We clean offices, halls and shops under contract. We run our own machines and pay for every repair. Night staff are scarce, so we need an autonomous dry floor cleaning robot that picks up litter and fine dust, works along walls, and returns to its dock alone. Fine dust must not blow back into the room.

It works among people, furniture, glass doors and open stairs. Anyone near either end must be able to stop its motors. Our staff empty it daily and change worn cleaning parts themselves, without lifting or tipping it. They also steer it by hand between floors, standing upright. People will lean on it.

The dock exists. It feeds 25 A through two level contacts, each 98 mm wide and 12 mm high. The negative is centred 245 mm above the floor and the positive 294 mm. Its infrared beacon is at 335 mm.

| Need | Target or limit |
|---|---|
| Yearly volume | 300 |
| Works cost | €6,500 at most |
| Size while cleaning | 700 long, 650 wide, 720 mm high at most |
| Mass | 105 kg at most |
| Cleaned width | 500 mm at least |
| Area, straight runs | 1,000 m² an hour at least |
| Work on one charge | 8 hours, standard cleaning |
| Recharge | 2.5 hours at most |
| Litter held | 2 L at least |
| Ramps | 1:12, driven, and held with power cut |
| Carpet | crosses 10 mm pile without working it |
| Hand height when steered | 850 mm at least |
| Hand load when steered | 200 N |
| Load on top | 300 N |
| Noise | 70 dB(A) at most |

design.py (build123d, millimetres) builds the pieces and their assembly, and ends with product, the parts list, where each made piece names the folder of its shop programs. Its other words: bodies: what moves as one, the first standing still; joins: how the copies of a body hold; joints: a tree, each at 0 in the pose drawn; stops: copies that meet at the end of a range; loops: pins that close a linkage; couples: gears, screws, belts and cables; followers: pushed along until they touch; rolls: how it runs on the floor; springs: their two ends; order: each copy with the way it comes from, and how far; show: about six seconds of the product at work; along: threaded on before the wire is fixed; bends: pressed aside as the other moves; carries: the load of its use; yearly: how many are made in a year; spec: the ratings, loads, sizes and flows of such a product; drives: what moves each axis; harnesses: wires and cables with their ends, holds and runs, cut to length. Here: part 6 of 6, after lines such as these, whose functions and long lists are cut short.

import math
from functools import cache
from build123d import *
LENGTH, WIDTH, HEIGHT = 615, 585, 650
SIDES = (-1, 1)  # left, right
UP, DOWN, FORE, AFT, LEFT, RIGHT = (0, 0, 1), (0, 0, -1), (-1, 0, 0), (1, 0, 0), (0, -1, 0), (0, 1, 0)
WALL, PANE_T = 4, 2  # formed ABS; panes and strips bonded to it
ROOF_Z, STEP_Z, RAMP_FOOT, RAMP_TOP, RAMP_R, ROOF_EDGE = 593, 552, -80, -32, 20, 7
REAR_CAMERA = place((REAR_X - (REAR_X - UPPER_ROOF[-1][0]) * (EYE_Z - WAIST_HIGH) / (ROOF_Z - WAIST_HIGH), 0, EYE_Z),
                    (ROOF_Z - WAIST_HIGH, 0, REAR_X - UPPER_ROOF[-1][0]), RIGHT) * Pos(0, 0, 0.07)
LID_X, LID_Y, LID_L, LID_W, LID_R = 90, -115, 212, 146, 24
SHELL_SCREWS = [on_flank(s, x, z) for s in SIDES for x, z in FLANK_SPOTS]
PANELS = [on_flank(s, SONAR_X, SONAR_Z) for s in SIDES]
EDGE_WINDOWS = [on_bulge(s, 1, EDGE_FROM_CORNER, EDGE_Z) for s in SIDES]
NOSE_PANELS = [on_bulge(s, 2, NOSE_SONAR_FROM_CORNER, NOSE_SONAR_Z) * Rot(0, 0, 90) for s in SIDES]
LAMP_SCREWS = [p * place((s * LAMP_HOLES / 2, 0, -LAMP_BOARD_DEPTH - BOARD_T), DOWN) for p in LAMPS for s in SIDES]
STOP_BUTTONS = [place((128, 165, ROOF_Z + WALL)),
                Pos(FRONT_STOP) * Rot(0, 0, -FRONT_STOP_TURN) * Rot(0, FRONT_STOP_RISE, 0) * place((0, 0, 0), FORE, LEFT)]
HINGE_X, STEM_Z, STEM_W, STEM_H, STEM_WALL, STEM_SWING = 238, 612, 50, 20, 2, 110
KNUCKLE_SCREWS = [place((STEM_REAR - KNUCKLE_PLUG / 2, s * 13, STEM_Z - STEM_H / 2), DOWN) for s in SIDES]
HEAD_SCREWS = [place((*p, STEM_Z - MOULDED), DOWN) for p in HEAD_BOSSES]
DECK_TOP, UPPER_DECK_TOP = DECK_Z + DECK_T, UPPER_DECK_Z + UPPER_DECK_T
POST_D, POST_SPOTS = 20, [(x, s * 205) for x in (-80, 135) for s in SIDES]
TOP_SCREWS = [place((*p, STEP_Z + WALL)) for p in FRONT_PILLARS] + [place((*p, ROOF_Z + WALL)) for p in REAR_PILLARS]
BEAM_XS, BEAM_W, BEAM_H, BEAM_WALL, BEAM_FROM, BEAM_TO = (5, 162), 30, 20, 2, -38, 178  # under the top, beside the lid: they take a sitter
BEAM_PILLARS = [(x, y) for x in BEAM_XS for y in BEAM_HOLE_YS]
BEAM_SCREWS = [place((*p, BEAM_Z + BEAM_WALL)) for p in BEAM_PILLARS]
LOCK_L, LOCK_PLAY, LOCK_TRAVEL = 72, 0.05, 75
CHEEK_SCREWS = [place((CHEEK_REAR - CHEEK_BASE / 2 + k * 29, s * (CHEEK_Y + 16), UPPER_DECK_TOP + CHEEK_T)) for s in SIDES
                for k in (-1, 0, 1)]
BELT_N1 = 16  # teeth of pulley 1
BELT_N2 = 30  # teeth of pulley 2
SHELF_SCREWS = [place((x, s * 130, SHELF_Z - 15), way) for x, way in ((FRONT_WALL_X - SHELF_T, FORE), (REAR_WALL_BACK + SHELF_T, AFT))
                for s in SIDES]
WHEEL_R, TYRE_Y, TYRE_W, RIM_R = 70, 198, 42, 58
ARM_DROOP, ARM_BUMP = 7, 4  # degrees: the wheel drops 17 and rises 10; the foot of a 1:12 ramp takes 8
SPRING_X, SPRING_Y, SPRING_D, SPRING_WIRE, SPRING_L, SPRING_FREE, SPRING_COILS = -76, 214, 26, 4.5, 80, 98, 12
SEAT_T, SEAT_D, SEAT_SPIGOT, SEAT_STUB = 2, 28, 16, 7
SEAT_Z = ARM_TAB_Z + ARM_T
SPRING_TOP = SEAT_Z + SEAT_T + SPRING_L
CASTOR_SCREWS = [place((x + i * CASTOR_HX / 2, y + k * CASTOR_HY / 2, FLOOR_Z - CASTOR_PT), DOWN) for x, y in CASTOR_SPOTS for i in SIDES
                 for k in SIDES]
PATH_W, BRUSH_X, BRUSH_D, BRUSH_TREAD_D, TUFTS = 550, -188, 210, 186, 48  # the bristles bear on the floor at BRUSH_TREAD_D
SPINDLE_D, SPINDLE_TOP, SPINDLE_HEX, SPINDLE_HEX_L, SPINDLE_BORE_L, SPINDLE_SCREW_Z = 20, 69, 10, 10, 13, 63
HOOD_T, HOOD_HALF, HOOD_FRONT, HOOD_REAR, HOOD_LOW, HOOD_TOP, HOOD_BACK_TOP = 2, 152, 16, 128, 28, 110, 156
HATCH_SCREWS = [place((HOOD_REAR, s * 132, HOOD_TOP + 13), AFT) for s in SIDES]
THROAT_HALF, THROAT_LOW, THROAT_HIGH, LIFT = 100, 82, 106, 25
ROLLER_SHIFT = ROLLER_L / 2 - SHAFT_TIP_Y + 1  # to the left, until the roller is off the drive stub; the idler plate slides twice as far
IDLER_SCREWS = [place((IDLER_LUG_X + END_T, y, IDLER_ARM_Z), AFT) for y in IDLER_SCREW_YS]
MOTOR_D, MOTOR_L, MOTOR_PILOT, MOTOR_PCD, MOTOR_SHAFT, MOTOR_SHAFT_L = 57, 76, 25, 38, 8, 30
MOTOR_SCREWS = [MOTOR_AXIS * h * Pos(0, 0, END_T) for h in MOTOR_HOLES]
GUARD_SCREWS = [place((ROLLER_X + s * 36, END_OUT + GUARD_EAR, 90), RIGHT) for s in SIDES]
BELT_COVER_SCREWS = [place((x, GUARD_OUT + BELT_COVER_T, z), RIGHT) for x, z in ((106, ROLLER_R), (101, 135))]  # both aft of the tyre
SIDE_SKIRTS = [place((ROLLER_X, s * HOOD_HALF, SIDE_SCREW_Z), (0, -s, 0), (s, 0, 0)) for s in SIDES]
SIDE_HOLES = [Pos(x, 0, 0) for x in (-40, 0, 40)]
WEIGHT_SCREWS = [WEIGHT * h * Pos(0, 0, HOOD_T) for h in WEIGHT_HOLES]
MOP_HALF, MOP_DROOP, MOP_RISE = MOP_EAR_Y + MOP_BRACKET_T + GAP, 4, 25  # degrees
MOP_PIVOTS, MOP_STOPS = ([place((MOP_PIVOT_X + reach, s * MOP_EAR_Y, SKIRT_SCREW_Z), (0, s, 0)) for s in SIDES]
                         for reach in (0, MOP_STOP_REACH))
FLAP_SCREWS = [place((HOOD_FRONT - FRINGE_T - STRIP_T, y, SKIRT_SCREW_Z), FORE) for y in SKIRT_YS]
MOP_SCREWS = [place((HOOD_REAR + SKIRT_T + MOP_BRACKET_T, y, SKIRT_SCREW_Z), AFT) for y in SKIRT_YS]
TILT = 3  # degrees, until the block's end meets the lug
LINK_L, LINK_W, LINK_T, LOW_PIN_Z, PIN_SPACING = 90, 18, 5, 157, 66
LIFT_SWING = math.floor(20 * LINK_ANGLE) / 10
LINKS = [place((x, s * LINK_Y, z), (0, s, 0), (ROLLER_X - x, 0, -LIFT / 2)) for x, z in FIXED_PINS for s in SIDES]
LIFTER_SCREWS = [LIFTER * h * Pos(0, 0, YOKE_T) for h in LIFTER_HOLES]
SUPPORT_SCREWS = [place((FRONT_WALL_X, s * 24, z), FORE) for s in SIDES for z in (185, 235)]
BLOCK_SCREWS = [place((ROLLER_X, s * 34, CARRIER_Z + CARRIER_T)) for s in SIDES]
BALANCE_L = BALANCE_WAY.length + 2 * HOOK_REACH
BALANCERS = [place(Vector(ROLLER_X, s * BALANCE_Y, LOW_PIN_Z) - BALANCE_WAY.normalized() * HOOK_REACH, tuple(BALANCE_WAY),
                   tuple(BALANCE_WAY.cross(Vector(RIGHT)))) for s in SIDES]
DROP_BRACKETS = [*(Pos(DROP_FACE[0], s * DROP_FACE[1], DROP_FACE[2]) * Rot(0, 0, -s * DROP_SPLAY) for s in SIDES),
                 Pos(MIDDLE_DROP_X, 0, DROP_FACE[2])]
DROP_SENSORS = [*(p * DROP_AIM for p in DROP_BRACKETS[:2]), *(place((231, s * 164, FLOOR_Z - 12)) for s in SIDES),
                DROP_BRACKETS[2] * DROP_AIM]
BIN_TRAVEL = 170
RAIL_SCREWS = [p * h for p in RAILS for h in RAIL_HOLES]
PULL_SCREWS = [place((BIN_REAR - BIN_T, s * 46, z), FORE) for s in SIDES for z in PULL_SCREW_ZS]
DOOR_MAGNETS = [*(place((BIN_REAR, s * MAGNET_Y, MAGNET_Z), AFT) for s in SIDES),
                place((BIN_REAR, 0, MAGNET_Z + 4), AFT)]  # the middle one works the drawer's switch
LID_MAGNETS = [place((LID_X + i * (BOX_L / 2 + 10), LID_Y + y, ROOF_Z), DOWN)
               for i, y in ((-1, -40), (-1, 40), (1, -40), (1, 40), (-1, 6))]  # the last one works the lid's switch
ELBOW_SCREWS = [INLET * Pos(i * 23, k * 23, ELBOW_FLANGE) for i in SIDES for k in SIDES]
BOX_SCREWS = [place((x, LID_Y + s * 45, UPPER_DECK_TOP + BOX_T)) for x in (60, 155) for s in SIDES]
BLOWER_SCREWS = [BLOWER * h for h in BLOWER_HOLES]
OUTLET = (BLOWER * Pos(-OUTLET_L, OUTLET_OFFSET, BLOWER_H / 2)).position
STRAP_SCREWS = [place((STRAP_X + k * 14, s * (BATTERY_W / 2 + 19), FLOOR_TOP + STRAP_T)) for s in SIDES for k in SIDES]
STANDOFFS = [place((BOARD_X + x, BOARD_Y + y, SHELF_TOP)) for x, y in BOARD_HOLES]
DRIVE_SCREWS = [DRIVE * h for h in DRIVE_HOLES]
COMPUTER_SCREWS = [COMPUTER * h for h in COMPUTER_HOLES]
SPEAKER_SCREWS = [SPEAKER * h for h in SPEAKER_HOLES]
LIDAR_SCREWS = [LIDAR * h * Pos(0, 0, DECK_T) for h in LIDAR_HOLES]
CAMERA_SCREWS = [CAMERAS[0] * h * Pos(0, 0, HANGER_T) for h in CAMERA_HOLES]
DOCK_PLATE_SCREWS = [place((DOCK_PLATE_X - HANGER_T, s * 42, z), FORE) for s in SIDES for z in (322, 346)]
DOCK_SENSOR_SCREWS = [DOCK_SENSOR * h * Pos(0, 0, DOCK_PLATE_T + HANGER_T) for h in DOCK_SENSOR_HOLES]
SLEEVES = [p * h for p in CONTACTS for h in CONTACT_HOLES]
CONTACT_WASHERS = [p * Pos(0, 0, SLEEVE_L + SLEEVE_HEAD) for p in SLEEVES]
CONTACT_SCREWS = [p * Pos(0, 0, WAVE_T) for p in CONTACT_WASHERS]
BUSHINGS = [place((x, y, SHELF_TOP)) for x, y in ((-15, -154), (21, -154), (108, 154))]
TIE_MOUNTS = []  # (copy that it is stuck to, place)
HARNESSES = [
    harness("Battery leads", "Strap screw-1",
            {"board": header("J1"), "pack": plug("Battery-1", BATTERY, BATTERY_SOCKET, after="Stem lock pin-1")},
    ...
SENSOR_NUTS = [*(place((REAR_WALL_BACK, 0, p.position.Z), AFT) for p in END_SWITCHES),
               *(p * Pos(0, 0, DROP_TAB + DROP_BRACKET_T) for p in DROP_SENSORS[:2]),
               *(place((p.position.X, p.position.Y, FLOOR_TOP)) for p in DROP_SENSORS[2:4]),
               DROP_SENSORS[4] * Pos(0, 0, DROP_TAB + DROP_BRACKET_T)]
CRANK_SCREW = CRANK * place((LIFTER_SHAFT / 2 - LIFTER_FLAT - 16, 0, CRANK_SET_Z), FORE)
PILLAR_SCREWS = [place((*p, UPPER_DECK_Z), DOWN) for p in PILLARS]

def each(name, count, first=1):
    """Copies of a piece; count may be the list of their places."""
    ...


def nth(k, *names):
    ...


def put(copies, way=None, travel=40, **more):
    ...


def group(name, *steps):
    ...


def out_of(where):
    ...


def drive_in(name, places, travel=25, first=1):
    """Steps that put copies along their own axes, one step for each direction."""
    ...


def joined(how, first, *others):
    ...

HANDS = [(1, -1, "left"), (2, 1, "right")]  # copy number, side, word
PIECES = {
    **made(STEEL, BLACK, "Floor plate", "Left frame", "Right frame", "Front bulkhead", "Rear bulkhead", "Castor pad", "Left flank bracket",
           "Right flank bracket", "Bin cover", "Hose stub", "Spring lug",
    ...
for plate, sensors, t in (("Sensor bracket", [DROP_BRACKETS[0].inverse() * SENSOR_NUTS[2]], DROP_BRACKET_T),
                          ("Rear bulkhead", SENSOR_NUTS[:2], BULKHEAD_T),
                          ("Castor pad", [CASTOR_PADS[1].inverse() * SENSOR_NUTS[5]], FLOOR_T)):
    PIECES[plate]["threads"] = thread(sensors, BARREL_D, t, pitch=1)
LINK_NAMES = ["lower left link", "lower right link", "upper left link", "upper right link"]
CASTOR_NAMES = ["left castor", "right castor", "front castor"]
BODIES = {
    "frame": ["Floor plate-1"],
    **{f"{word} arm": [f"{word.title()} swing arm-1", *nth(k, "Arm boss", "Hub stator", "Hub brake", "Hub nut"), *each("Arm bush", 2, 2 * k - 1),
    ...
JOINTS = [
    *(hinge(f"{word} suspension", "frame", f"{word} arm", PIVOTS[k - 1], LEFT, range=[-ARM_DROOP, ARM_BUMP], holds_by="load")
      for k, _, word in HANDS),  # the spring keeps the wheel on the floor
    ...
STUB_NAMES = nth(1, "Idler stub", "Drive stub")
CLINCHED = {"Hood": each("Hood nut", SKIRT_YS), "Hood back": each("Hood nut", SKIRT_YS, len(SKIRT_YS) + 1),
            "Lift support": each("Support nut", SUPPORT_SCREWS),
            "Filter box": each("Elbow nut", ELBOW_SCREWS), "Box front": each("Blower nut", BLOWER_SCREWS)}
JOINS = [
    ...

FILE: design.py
    *joined("glue", "Brow-1", "Upper shell-1", "Screen-1", "Depth camera-2"),
    ["Upper shell-1", "Rear camera-1", "glue"],
    *joined("glue", "Mid deck-1", "Mid window edging-1", "Mid hole edging-1"),
    *joined("glue", "Upper deck-1", "Window edging-1", "Hole edging-1"),
    ["Top cover-1", "Card pad-1", "glue"],
    *joined("glue", "Lid-1", "Lid seal-1", *each("Lid magnet", LID_MAGNETS)),
    ["Head top-1", "Dash-1", "glue"],
    ["Stem-1", "Stem rest-1", "glue"],
    *([host, f"Tie mount-{k}", "glue"] for k, (host, _) in enumerate(TIE_MOUNTS, 1)),
]


def wheel_steps(k, s, word):
    out, inward = (0, s, 0), (0, -s, 0)
    return [group(f"{word} wheel unit",
                  put(f"{word.title()} swing arm-1"), put(f"Arm boss-{k}", out), put(f"Arm bush-{2 * k - 1}", inward),
                  put(f"Arm bush-{2 * k}", out),
                  put(nth(k, "Hub stator", "Hub brake", "Hub rotor", "Tyre") + each("Hub bearing", 2, 2 * k - 1), out),
                  put(f"Hub nut-{k}", inward), put(f"Spring seat-{k}", UP)),
            put(f"@{word} wheel unit", out, 90), put(nth(k, "Arm pivot screw", "Arm stop screw"), out, 60),
            put(f"Arm pivot nut-{k}", inward),
            *(put(f"{name}-{k}", path=[[0, 0, 11], [0, 60 * s, 0]]) for name in ("Wheel spring", "Spring cap")),
            put(f"Preload screw-{k}", UP, 50)]


def mounts_on(*hosts):
    ways = {}
    for k, (host, where) in enumerate(TIE_MOUNTS, 1):
        if host in nth(1, *hosts):
            ways.setdefault(tuple(round(v) for v in out_of(where)), []).append(f"Tie mount-{k}")
    return [put(copies, way, 20) for way, copies in ways.items()]


def clinched(sheet, way):
    return group(sheet, put(f"{sheet}-1"), put(CLINCHED[sheet], way, 6))


def bearing_steps(k, s, word):
    inward = (0, -s, 0)
    return [group(f"{word} stub", put(STUB_NAMES[k - 1]), put(f"Drive pin-{k}", AFT)),
            group(f"{word} bearing", put(f"Bearing housing-{k}"),
                  *(put(nth(n, "Roller bearing outer", "Roller bearing inner"), inward) for n in (2 * k - 1, 2 * k)),
                  put(f"@{word} stub", inward, 60))]


def brush_steps(k):
    return [put(nth(k, "Brush gearbox", "Brush motor", "Brush motor shaft"), UP), put(each("Brush motor screw", 4, 4 * k - 3), DOWN),
            put(f"Brush spindle-{k}", DOWN), put(f"Spindle set screw-{k}", FORE, 15)]


def stop_steps(k):
    out = Plane(STOP_BUTTONS[k - 1]).z_dir
    return [put(nth(k, "Stop button body", "Stop button head"), tuple(out)),
            *(put(copy, tuple(-out)) for copy in nth(k, "Stop button nut", "Stop button contacts"))]


def skirt_steps(k):
    inward = out_of(SIDE_SKIRTS[k - 1])
    return [put(f"Side skirt-{k}", inward), put(f"Side strip-{k}", inward), put(each("Skirt screw", SIDE_HOLES, 3 * k - 2), inward)]


IDLER_END = [*nth(1, "Idler plate", "Bearing housing", "Idler stub", "Drive pin", "Side skirt", "Side strip"), *each("Housing screw", 4),
             *each("Skirt screw", SIDE_HOLES), *each("Roller bearing outer", 2), *each("Roller bearing inner", 2)]

# Edge channel is pressed on as a strip, and the balance springs are hooked into their grooves
ORDER = [
    # chassis
    put("Floor plate-1"), put("Front bulkhead-1", UP), put("Left frame-1", LEFT), put("Rear bulkhead-1", RIGHT),
    put("Right frame-1", RIGHT), put(each("Castor pad", 2), DOWN), put("Spring lug-1", LEFT), put("Spring lug-2", RIGHT),
    put("Left flank bracket-1", LEFT), put("Right flank bracket-1", RIGHT), put("Bin cover-1", AFT), put("Hose stub-1", UP),
    put(each("Battery stop", 2), FORE), put("Bumper rail-1", DOWN), put(each("Sensor bracket", DROP_BRACKETS), UP),
    *mounts_on("Floor plate", "Left frame", "Right frame", "Rear bulkhead", "Bin cover"),
    put("Cover seal-1", DOWN), put(each("Bin rail", 2), DOWN),
    *drive_in("Rail screw", RAIL_SCREWS), put("Drag strap-1", AFT), put("Drag strap screw-1", AFT),
    *(put(nth(k, "Castor plate", "Castor fork", "Castor wheel"), DOWN) for k in (1, 2, 3)),
    *(put(each("Castor screw", CASTOR_SCREWS)[k - 1::2], path=[[0, 0, -12], [0, 8 * s, 0], [0, 0, -70]]) for k, s, _ in HANDS),
    *drive_in("Drop sensor", DROP_SENSORS, 40), *drive_in("Sensor nut", SENSOR_NUTS, 50), *brush_steps(1), *brush_steps(2),
    # roller deck on its lift
    clinched("Lift support", AFT),
    group("lift",
          put("@Lift support"), put("Motor yoke-1", AFT),
          put(nth(1, "Lift gearbox", "Lift motor", "Lift motor tags", "Lift motor shaft"), path=[[-20, 0, 0], [0, 0, 90]]),
          *drive_in("Lift motor screw", LIFTER_SCREWS), put("Crank-1", AFT), put("Crank set screw-1", out_of(CRANK_SCREW), 18),
          put("Crank pin-1", AFT), put(each("Cross pin", 2, 3), LEFT, 150)),
    *bearing_steps(*HANDS[0]), *bearing_steps(*HANDS[1]), clinched("Hood", AFT), clinched("Hood back", FORE),
    group("idler end", put("Idler plate-1"), put("@left bearing", LEFT), put(each("Housing screw", 4), LEFT), *skirt_steps(1)),
    group("deck",
          put("@Hood"), put(each("Hatch nut", 2), FORE, 6), put("Idler lug-1", UP), put("Drive plate-1", RIGHT), put("Tilt lug-1", UP),
          put(each("Level post", 2), UP), put(each("Level pad", 2), UP), put("Bond screw-1", FORE),
          put(nth(1, "Roller motor", "Roller motor shaft"), path=[[0, -MOTOR_SHAFT_L - 1, 0], [0, 0, 70]]),
          *drive_in("Roller motor screw", MOTOR_SCREWS),
          put("Pivot block-1", UP), put("Tilt pin-1", FORE, 80), put(each("E-clip", 2, 9), LEFT, 15), put("Carrier-1", UP),
          *drive_in("Block screw", BLOCK_SCREWS), put(each("Cross pin", 2), LEFT, 150),
          put("@right bearing", RIGHT), put(each("Housing screw", 4, 5), RIGHT), put("@idler end", LEFT, 110),
          *drive_in("Thumb screw", IDLER_SCREWS), *skirt_steps(2), put("Counterweight-1", UP, 60), *drive_in("Weight screw", WEIGHT_SCREWS),
          put("Front flap-1", FORE), put("Clamp strip-1", FORE), *drive_in("Flap screw", FLAP_SCREWS)),
    *(group(name, put(f"Link-{k}"), put(each("Link bush", 2, 2 * k - 1), out_of(p * Rot(180, 0, 0))))
      for k, (name, p) in enumerate(zip(LINK_NAMES, LINKS), 1)),
    group("cleaning unit",
          put("@deck"), put("@lift", path=[[0, 0, -4], [-120, 0, 0]]),
          *(put(f"@{name}", path=[Plane(p).z_dir * 10, [0, 0, 150]]) for name, p in zip(LINK_NAMES, LINKS)),
          put(each("E-clip", 8), FORE, 15), put(each("Balance spring", 2), DOWN, 10),
          put(nth(1, "Motor pulley", "Roller pulley"), RIGHT), put(nth(1, "Motor pulley screw", "Roller pulley screw"), AFT, 20)),
    put("@cleaning unit", DOWN, 330), *drive_in("Support screw", SUPPORT_SCREWS), put("Bond screw-2", AFT), *mounts_on("Front bulkhead"),
    put("Belt guard-1", path=[[0, 30, 0], [0, 0, -200]]), *drive_in("Guard screw", GUARD_SCREWS),
    put(each("Lift end sensor", 2), AFT, 60), put("Switch spacer-1", UP), put("Guard switch-1", UP),
    *wheel_steps(*HANDS[0]), *wheel_steps(*HANDS[1]),
    # belt and cover go on as in service, with the wheel in place: over the motor's pulley, down between guard and tyre, onto the roller's
    put("Belt-1", in_place="wound"),
    put("Belt cover-1", path=[[0, 2, 0], [30, 0, 0], [0, 80, 0]]), *drive_in("Belt cover screw", BELT_COVER_SCREWS, 60),
    # supply and controls
    put("Shelf-1", UP, 130), *drive_in("Shelf screw", SHELF_SCREWS), put(each("Snap bushing", BUSHINGS), UP),
    *drive_in("Standoff", STANDOFFS),
    put("Power board-1", UP), put(each("Board screw", STANDOFFS), UP), put("Wheel drive-1", UP), *mounts_on("Shelf", "Wheel drive"),
    *drive_in("Wheel drive screw", DRIVE_SCREWS),
    put("Battery mat-1", UP), put("Battery-1", UP, 300), group("strap", put("Battery strap-1"), put("Strap pad-1", DOWN)),
    put("@strap", UP, 300), *drive_in("Strap screw", STRAP_SCREWS), *mounts_on("Battery"),
    put("Bumper strip-1", FORE), *(put(nth(k, "Flank pad", "Seam pad"), (0, s, 0)) for k, s, _ in HANDS),
    put("Suction hose-1", UP), put("Hose clamp-1", UP, 360),
    group("mid deck",
          put("Mid deck-1"), put(nth(1, "Camera hanger", "Dock hanger"), DOWN),
          put(nth(1, "Mid window edging", "Mid hole edging"), in_place="wound"), *mounts_on("Mid deck"), put("Lidar-1", UP),
          *drive_in("Lidar screw", LIDAR_SCREWS),
          put("Depth camera-1", FORE), *drive_in("Camera screw", CAMERA_SCREWS), put("Dock plate-1", AFT),
          *drive_in("Dock plate screw", DOCK_PLATE_SCREWS),
          put(["Dock sensor-1", *each("Charge contact", 2)], AFT), *drive_in("Dock sensor screw", DOCK_SENSOR_SCREWS),
          *drive_in("Sleeve washer", SLEEVES), *drive_in("Contact sleeve", SLEEVES),
          *drive_in("Contact washer", CONTACT_WASHERS), *drive_in("Contact screw", CONTACT_SCREWS)),
    put("@mid deck", UP, 300), put("Waist cover-1", UP, 160), put(each("Waist post", POST_SPOTS), UP),
    group("upper deck",
          put("Upper deck-1"), put(nth(1, "Window edging", "Hole edging"), in_place="wound"), *mounts_on("Upper deck"),
          put(each("Front pillar", 2) + each("Rear pillar", 2) + each("Beam pillar", BEAM_PILLARS), UP),
          *drive_in("Pillar screw", PILLAR_SCREWS),
          put(nth(1, "Left cheek", "Right cheek"), UP), *drive_in("Cheek screw", CHEEK_SCREWS), *mounts_on("Right cheek"),
          put(nth(1, "Computer", "Speaker", "Silencer ring"), UP), put("Silencer ring-2", UP), *drive_in("Computer screw", COMPUTER_SCREWS),
          *drive_in("Speaker screw", SPEAKER_SCREWS)),
    put("@upper deck", UP, 120), put(each("Post screw", POST_SPOTS), UP, 80), put("Hose clamp-2", UP),
    *(group(f"{word} box side", put(f"Box side-{k}"), put(f"Filter guide-{k}", (0, -s, 0))) for k, s, word in HANDS),
    clinched("Filter box", FORE), clinched("Box front", AFT),
    group("vacuum unit",
          put("@Filter box"), put("@Box front", FORE), put("@left box side", LEFT), put("@right box side", RIGHT), put("Box rim-1", UP),
          put("Filter seal-1", path=[[8, 0, 0], [0, 0, 170]]), put("Elbow-1", AFT), *drive_in("Elbow screw", ELBOW_SCREWS, 10),
          put("Blower gasket-1", FORE), put(nth(1, "Blower", "Impeller"), FORE), *drive_in("Blower screw", BLOWER_SCREWS),
          put(["Guard switch-2", "Suction sensor-1"], FORE), *mounts_on("Box front")),
    put("@vacuum unit", UP, 60), *drive_in("Box screw", BOX_SCREWS),
    # skin; the lower shells go on last, and come off alone for battery plug, fuses, belt and hose
    group("upper shell",
          put("Upper shell-1"), put("Brow-1", UP, 120), put("Depth camera-2", FORE), put("Screen-1", AFT),
          put("Rear camera-1", out_of(REAR_CAMERA)), *mounts_on("Upper shell"), *stop_steps(2)),
    put("@upper shell", UP, 220), put(each("Roof beam", BEAM_XS), UP), *drive_in("Beam screw", BEAM_SCREWS, 40),
    group("stem",
          put("Stem-1"), put("Handlebar-1", FORE), put("Knuckle-1", AFT), *drive_in("Knuckle screw", KNUCKLE_SCREWS), put("Head top-1", UP),
          put("Head bottom-1", DOWN),
          *drive_in("Head screw", HEAD_SCREWS), put("Grip-1", LEFT, 130), put("Grip-2", RIGHT, 130), put(nth(1, "Dash", "Status light"), UP),
          put("Stem rest-1", DOWN)),
    group("top",
          put("Top cover-1"), put("Card pad-1", UP), *mounts_on("Top cover"), *stop_steps(1),
          put(nth(1, "Key switch head", "Key switch lock"), UP), put("Key switch nut-1", DOWN), put("Key switch contacts-1", DOWN),
          put("@stem", UP, 60)),
    put("@top", UP, 150), put(each("Friction washer", 2), UP), put("Hinge bolt-1", LEFT, 80), put("Hinge nut-1", RIGHT),
    *(put(f"Top screw-{k}", path=[[0, 0, 25], [0, 120 * s, 0]]) for k, s, _ in HANDS), *drive_in("Top screw", TOP_SCREWS[2:], first=3),
    put("Stem stop pin-1", LEFT, 80), put(each("E-clip", 2, 11), FORE, 15), put("Stem lock pin-1", RIGHT, LOCK_TRAVEL),
    *(group(f"{word} {sensor.lower()}", put(f"{sensor}-{k}"), put(f"{pane_name}-{k}", out_of(places[k - 1]))) for k, _, word in HANDS
      for pane_name, sensor, places in (("Sonar panel", "Ultrasonic sensor", PANELS), ("Edge window", "Edge sensor", EDGE_WINDOWS))),
    *(group(f"{word} nose sonar", put(f"Ultrasonic sensor-{k + 2}"), put(f"Sonar panel-{k + 2}", out_of(NOSE_PANELS[k - 1])))
      for k, _, word in HANDS),
    group("front shell", put("Front shell-1"), put("Seam strip-1", RIGHT), put("Seam strip-2", LEFT)),
    put("@front shell", FORE, 300), *(put(f"@{word} edge sensor", out_of(EDGE_WINDOWS[k - 1])) for k, _, word in HANDS),
    *(put(f"@{word} nose sonar", out_of(NOSE_PANELS[k - 1])) for k, _, word in HANDS),
    *(group(f"{word} light", put(f"Tail light-{k}"), put(f"Lamp board-{k}", out_of(LAMP_SCREWS[2 * k - 1])),
            *drive_in("Lamp screw", LAMP_SCREWS[2 * k - 2:2 * k], first=2 * k - 1)) for k, _, word in HANDS),
    group("rear shell", put("Rear shell-1"), *(put(f"@{word} light", out_of(LAMP_SCREWS[2 * k - 1])) for k, _, word in HANDS),
          *(put(f"@{word} ultrasonic sensor", out_of(PANELS[k - 1])) for k, _, word in HANDS)),
    put("@rear shell", AFT, 360), *drive_in("Shell screw", SHELL_SCREWS),
    # what staff change, with the robot on its wheels: roller, hatch and mop go in through the bin's opening
    group("roller", put(nth(1, "Roller core", "Roller pile"))),
    put("@roller", path=[[0, -ROLLER_SHIFT, 0], [300, 0, 0]], aside={copy: [0, -2 * ROLLER_SHIFT, 0] for copy in IDLER_END}),
    group("mop", put("Mop carrier-1"), put("Hook tape-1", DOWN), put("Mop cloth-1", DOWN)),
    group("hatch",
          put("@Hood back"), put("Rear flap-1", AFT), put("Mop bracket-1", AFT), *drive_in("Mop screw", MOP_SCREWS), put("@mop", AFT, 60),
          *drive_in("Mop pin", MOP_PIVOTS + MOP_STOPS)),
    put("@hatch", AFT, 200), *drive_in("Thumb screw", HATCH_SCREWS, 180, first=3),
    group("bin",
          put("Bin trough-1"), put("Bin chute-1", UP, 130), put("Bin sieve-1", UP), put("Bin front-1", FORE), put("Bin back-1", AFT),
          put("Deck seal-1", FORE),
          group("pull", put("Door pull-1"), put(each("Door magnet", DOOR_MAGNETS), FORE)), put("@pull", AFT),
          put(each("Pull screw", PULL_SCREWS), path=[[-36, 0, 0], [0, 50, 0], [0, 0, 120]]), put("Door-1", AFT)),
    put("@bin", AFT, BIN_TRAVEL),
    put("HEPA filter-1", UP, 180), put("Dust bag-1", path=[[-10, 0, 0], [0, 0, 180]]),
    group("lid", put("Lid-1"), put(["Lid seal-1", *each("Lid magnet", LID_MAGNETS)], DOWN)), put("@lid", UP),
    *(put(nth(k, "Side brush disc", "Side brush bristles"), path=[[0, 0, -SPINDLE_HEX_L - 1], [0, s * BRUSH_D, 0]]) for k, s, _ in HANDS),
]

TOP_SPEED = 700  # mm a second
BELT_RATIO = BELT_N2 / BELT_N1
# Drawn on hard floor in the standard mode: 600 mm a second, roller at 800 rpm against 10 N, blower at 70 % speed.
# Flat out, at the currents that the wires are sized for, the battery lasts about 4 hours.
MEAN_WATTS = {"wheels": 25, "brake coils": 6, "roller": 54, "side brushes": 12, "blower": 28, "computer and sensors": 34}


def sweeping(turns):
    return {"left brush": 360 * turns, "right brush": 360 * turns, "roller": 720 * turns, "blower": 1080 * turns}


product = {
    "name": "Autonomous dry floor cleaning robot",
    "yearly": 300,
    "pieces": PIECES,
    "bodies": BODIES,
    "joins": JOINS,
    "joints": JOINTS,
    "loops": [{"between": [name, "carrier"], "at": (p * Pos(LINK_L, 0, 0)).position, "axis": LEFT}
              for name, p in zip(LINK_NAMES[1:], LINKS[1:])],
    "followers": [{"joint": "lift crank", "between": ["Crank pin-1", "Cross pin-2"], "toward": 1}],
    "couples": [{"follows": "roller rotor", "drive": "roller", "between": ["Motor pulley-1", "Roller pulley-1"], "belt": "Belt-1"}],
    "stops": [*({"joint": f"{word} suspension", "at": angle, "between": [f"{word.title()} swing arm-1", f"Arm stop screw-{k}"]}
                for k, _, word in HANDS for angle in (-ARM_DROOP, ARM_BUMP)),
              *({"joint": "mop", "at": angle, "between": ["Mop carrier-1", "Mop pin-3"]} for angle in (-MOP_DROOP, MOP_RISE)),
              *({"joint": "deck tilt", "at": s * TILT, "between": ["Tilt lug-1", "Pivot block-1"]} for s in SIDES),
              {"joint": "stem", "at": 0, "between": ["Stem rest-1", "Top cover-1"]},
              {"joint": "stem", "at": STEM_SWING, "between": ["Knuckle-1", "Stem stop pin-1"]}],
    "bends": [["Deck seal-1", "Hood back-1"]],
    "springs": [*({"copy": f"Wheel spring-{k}", "from": ["frame", [SPRING_X, s * SPRING_Y, SPRING_TOP]],
                   "to": [f"{word} arm", [SPRING_X, s * SPRING_Y, SEAT_Z + SEAT_T]]} for k, s, word in HANDS),
                *({"copy": f"Balance spring-{k}", "from": ["carrier", p.position], "to": ["frame", (p * Pos(0, 0, BALANCE_L)).position]}
                  for k, p in enumerate(BALANCERS, 1))],
    "rolls": {"along": FORE, "wheels": [*([f"{word} wheel", f"Tyre-{k}"] for k, _, word in HANDS),
                                        *([f"{name} wheel", f"Castor wheel-{k}"] for k, name in enumerate(CASTOR_NAMES, 1))]},
    "drives": [*({"joint": f"{word} wheel", "by": nth(k, "Hub stator", "Hub rotor"), "rated": 8, "peak": 18, "brake": True,
                  "speed": round(math.degrees(TOP_SPEED / WHEEL_R))} for k, _, word in HANDS),
               *({"joint": f"{word} brush", "by": nth(k, "Brush gearbox", "Brush motor shaft"), "rated": 1.5, "peak": 3, "speed": 660}
                 for k, _, word in HANDS),
               {"joint": "roller", "by": ["Roller motor-1", "Roller motor shaft-1"], "rated": 0.67, "peak": 1.4,
                "speed": round(2500 * 6 / BELT_RATIO)},
               {"joint": "lift crank", "by": ["Lift gearbox-1", "Lift motor shaft-1"], "rated": 3.5, "peak": 7, "speed": 60},
               {"joint": "blower", "by": ["Blower-1", "Impeller-1"], "rated": 0.04, "peak": 0.08, "speed": 90000}],
    "harnesses": HARNESSES,
    "order": ORDER,
    "show": [{"light": True, "seconds": 0.3},
             {"move": {"deck lift": LIFT_SWING}, "seconds": 0.7},
             {"move": {"roll": 200}, "seconds": 0.8},
             {"move": {"deck lift": 0}, "seconds": 0.7},
             {"move": {"roll": 900, **sweeping(4)}, "seconds": 2.5, "steady": True},
             {"move": {"stem lock": LOCK_TRAVEL}, "seconds": 0.3},
             {"move": {"stem": STEM_SWING, "bin": 90}, "seconds": 1.2},
             {"move": {"stem lock": 0, "bin": 0}, "seconds": 0.7}],
    "carries": [{"on": ["Bin trough-1"], "newtons": 15}],  # a full bin
    "spec": {"loads": [{"joint": "stem", "newtons": 200},
                       {"on": "Top cover-1", "newtons": 300, "way": DOWN, "at": [LID_X, 70, ROOF_Z + WALL]}],  # someone leans on it
             "size": [LENGTH, WIDTH, HEIGHT], "grams": 93500, "volts": 25.6, "watts": sum(MEAN_WATTS.values()), "run_hours": 8,
             "flows": [{"of": "air", "in": [HOOD_REAR - HOOD_T / 2, 0, (THROAT_LOW + THROAT_HIGH) / 2],
                        "out": [OUTLET.X, OUTLET.Y, UPPER_DECK_TOP]}]},
}
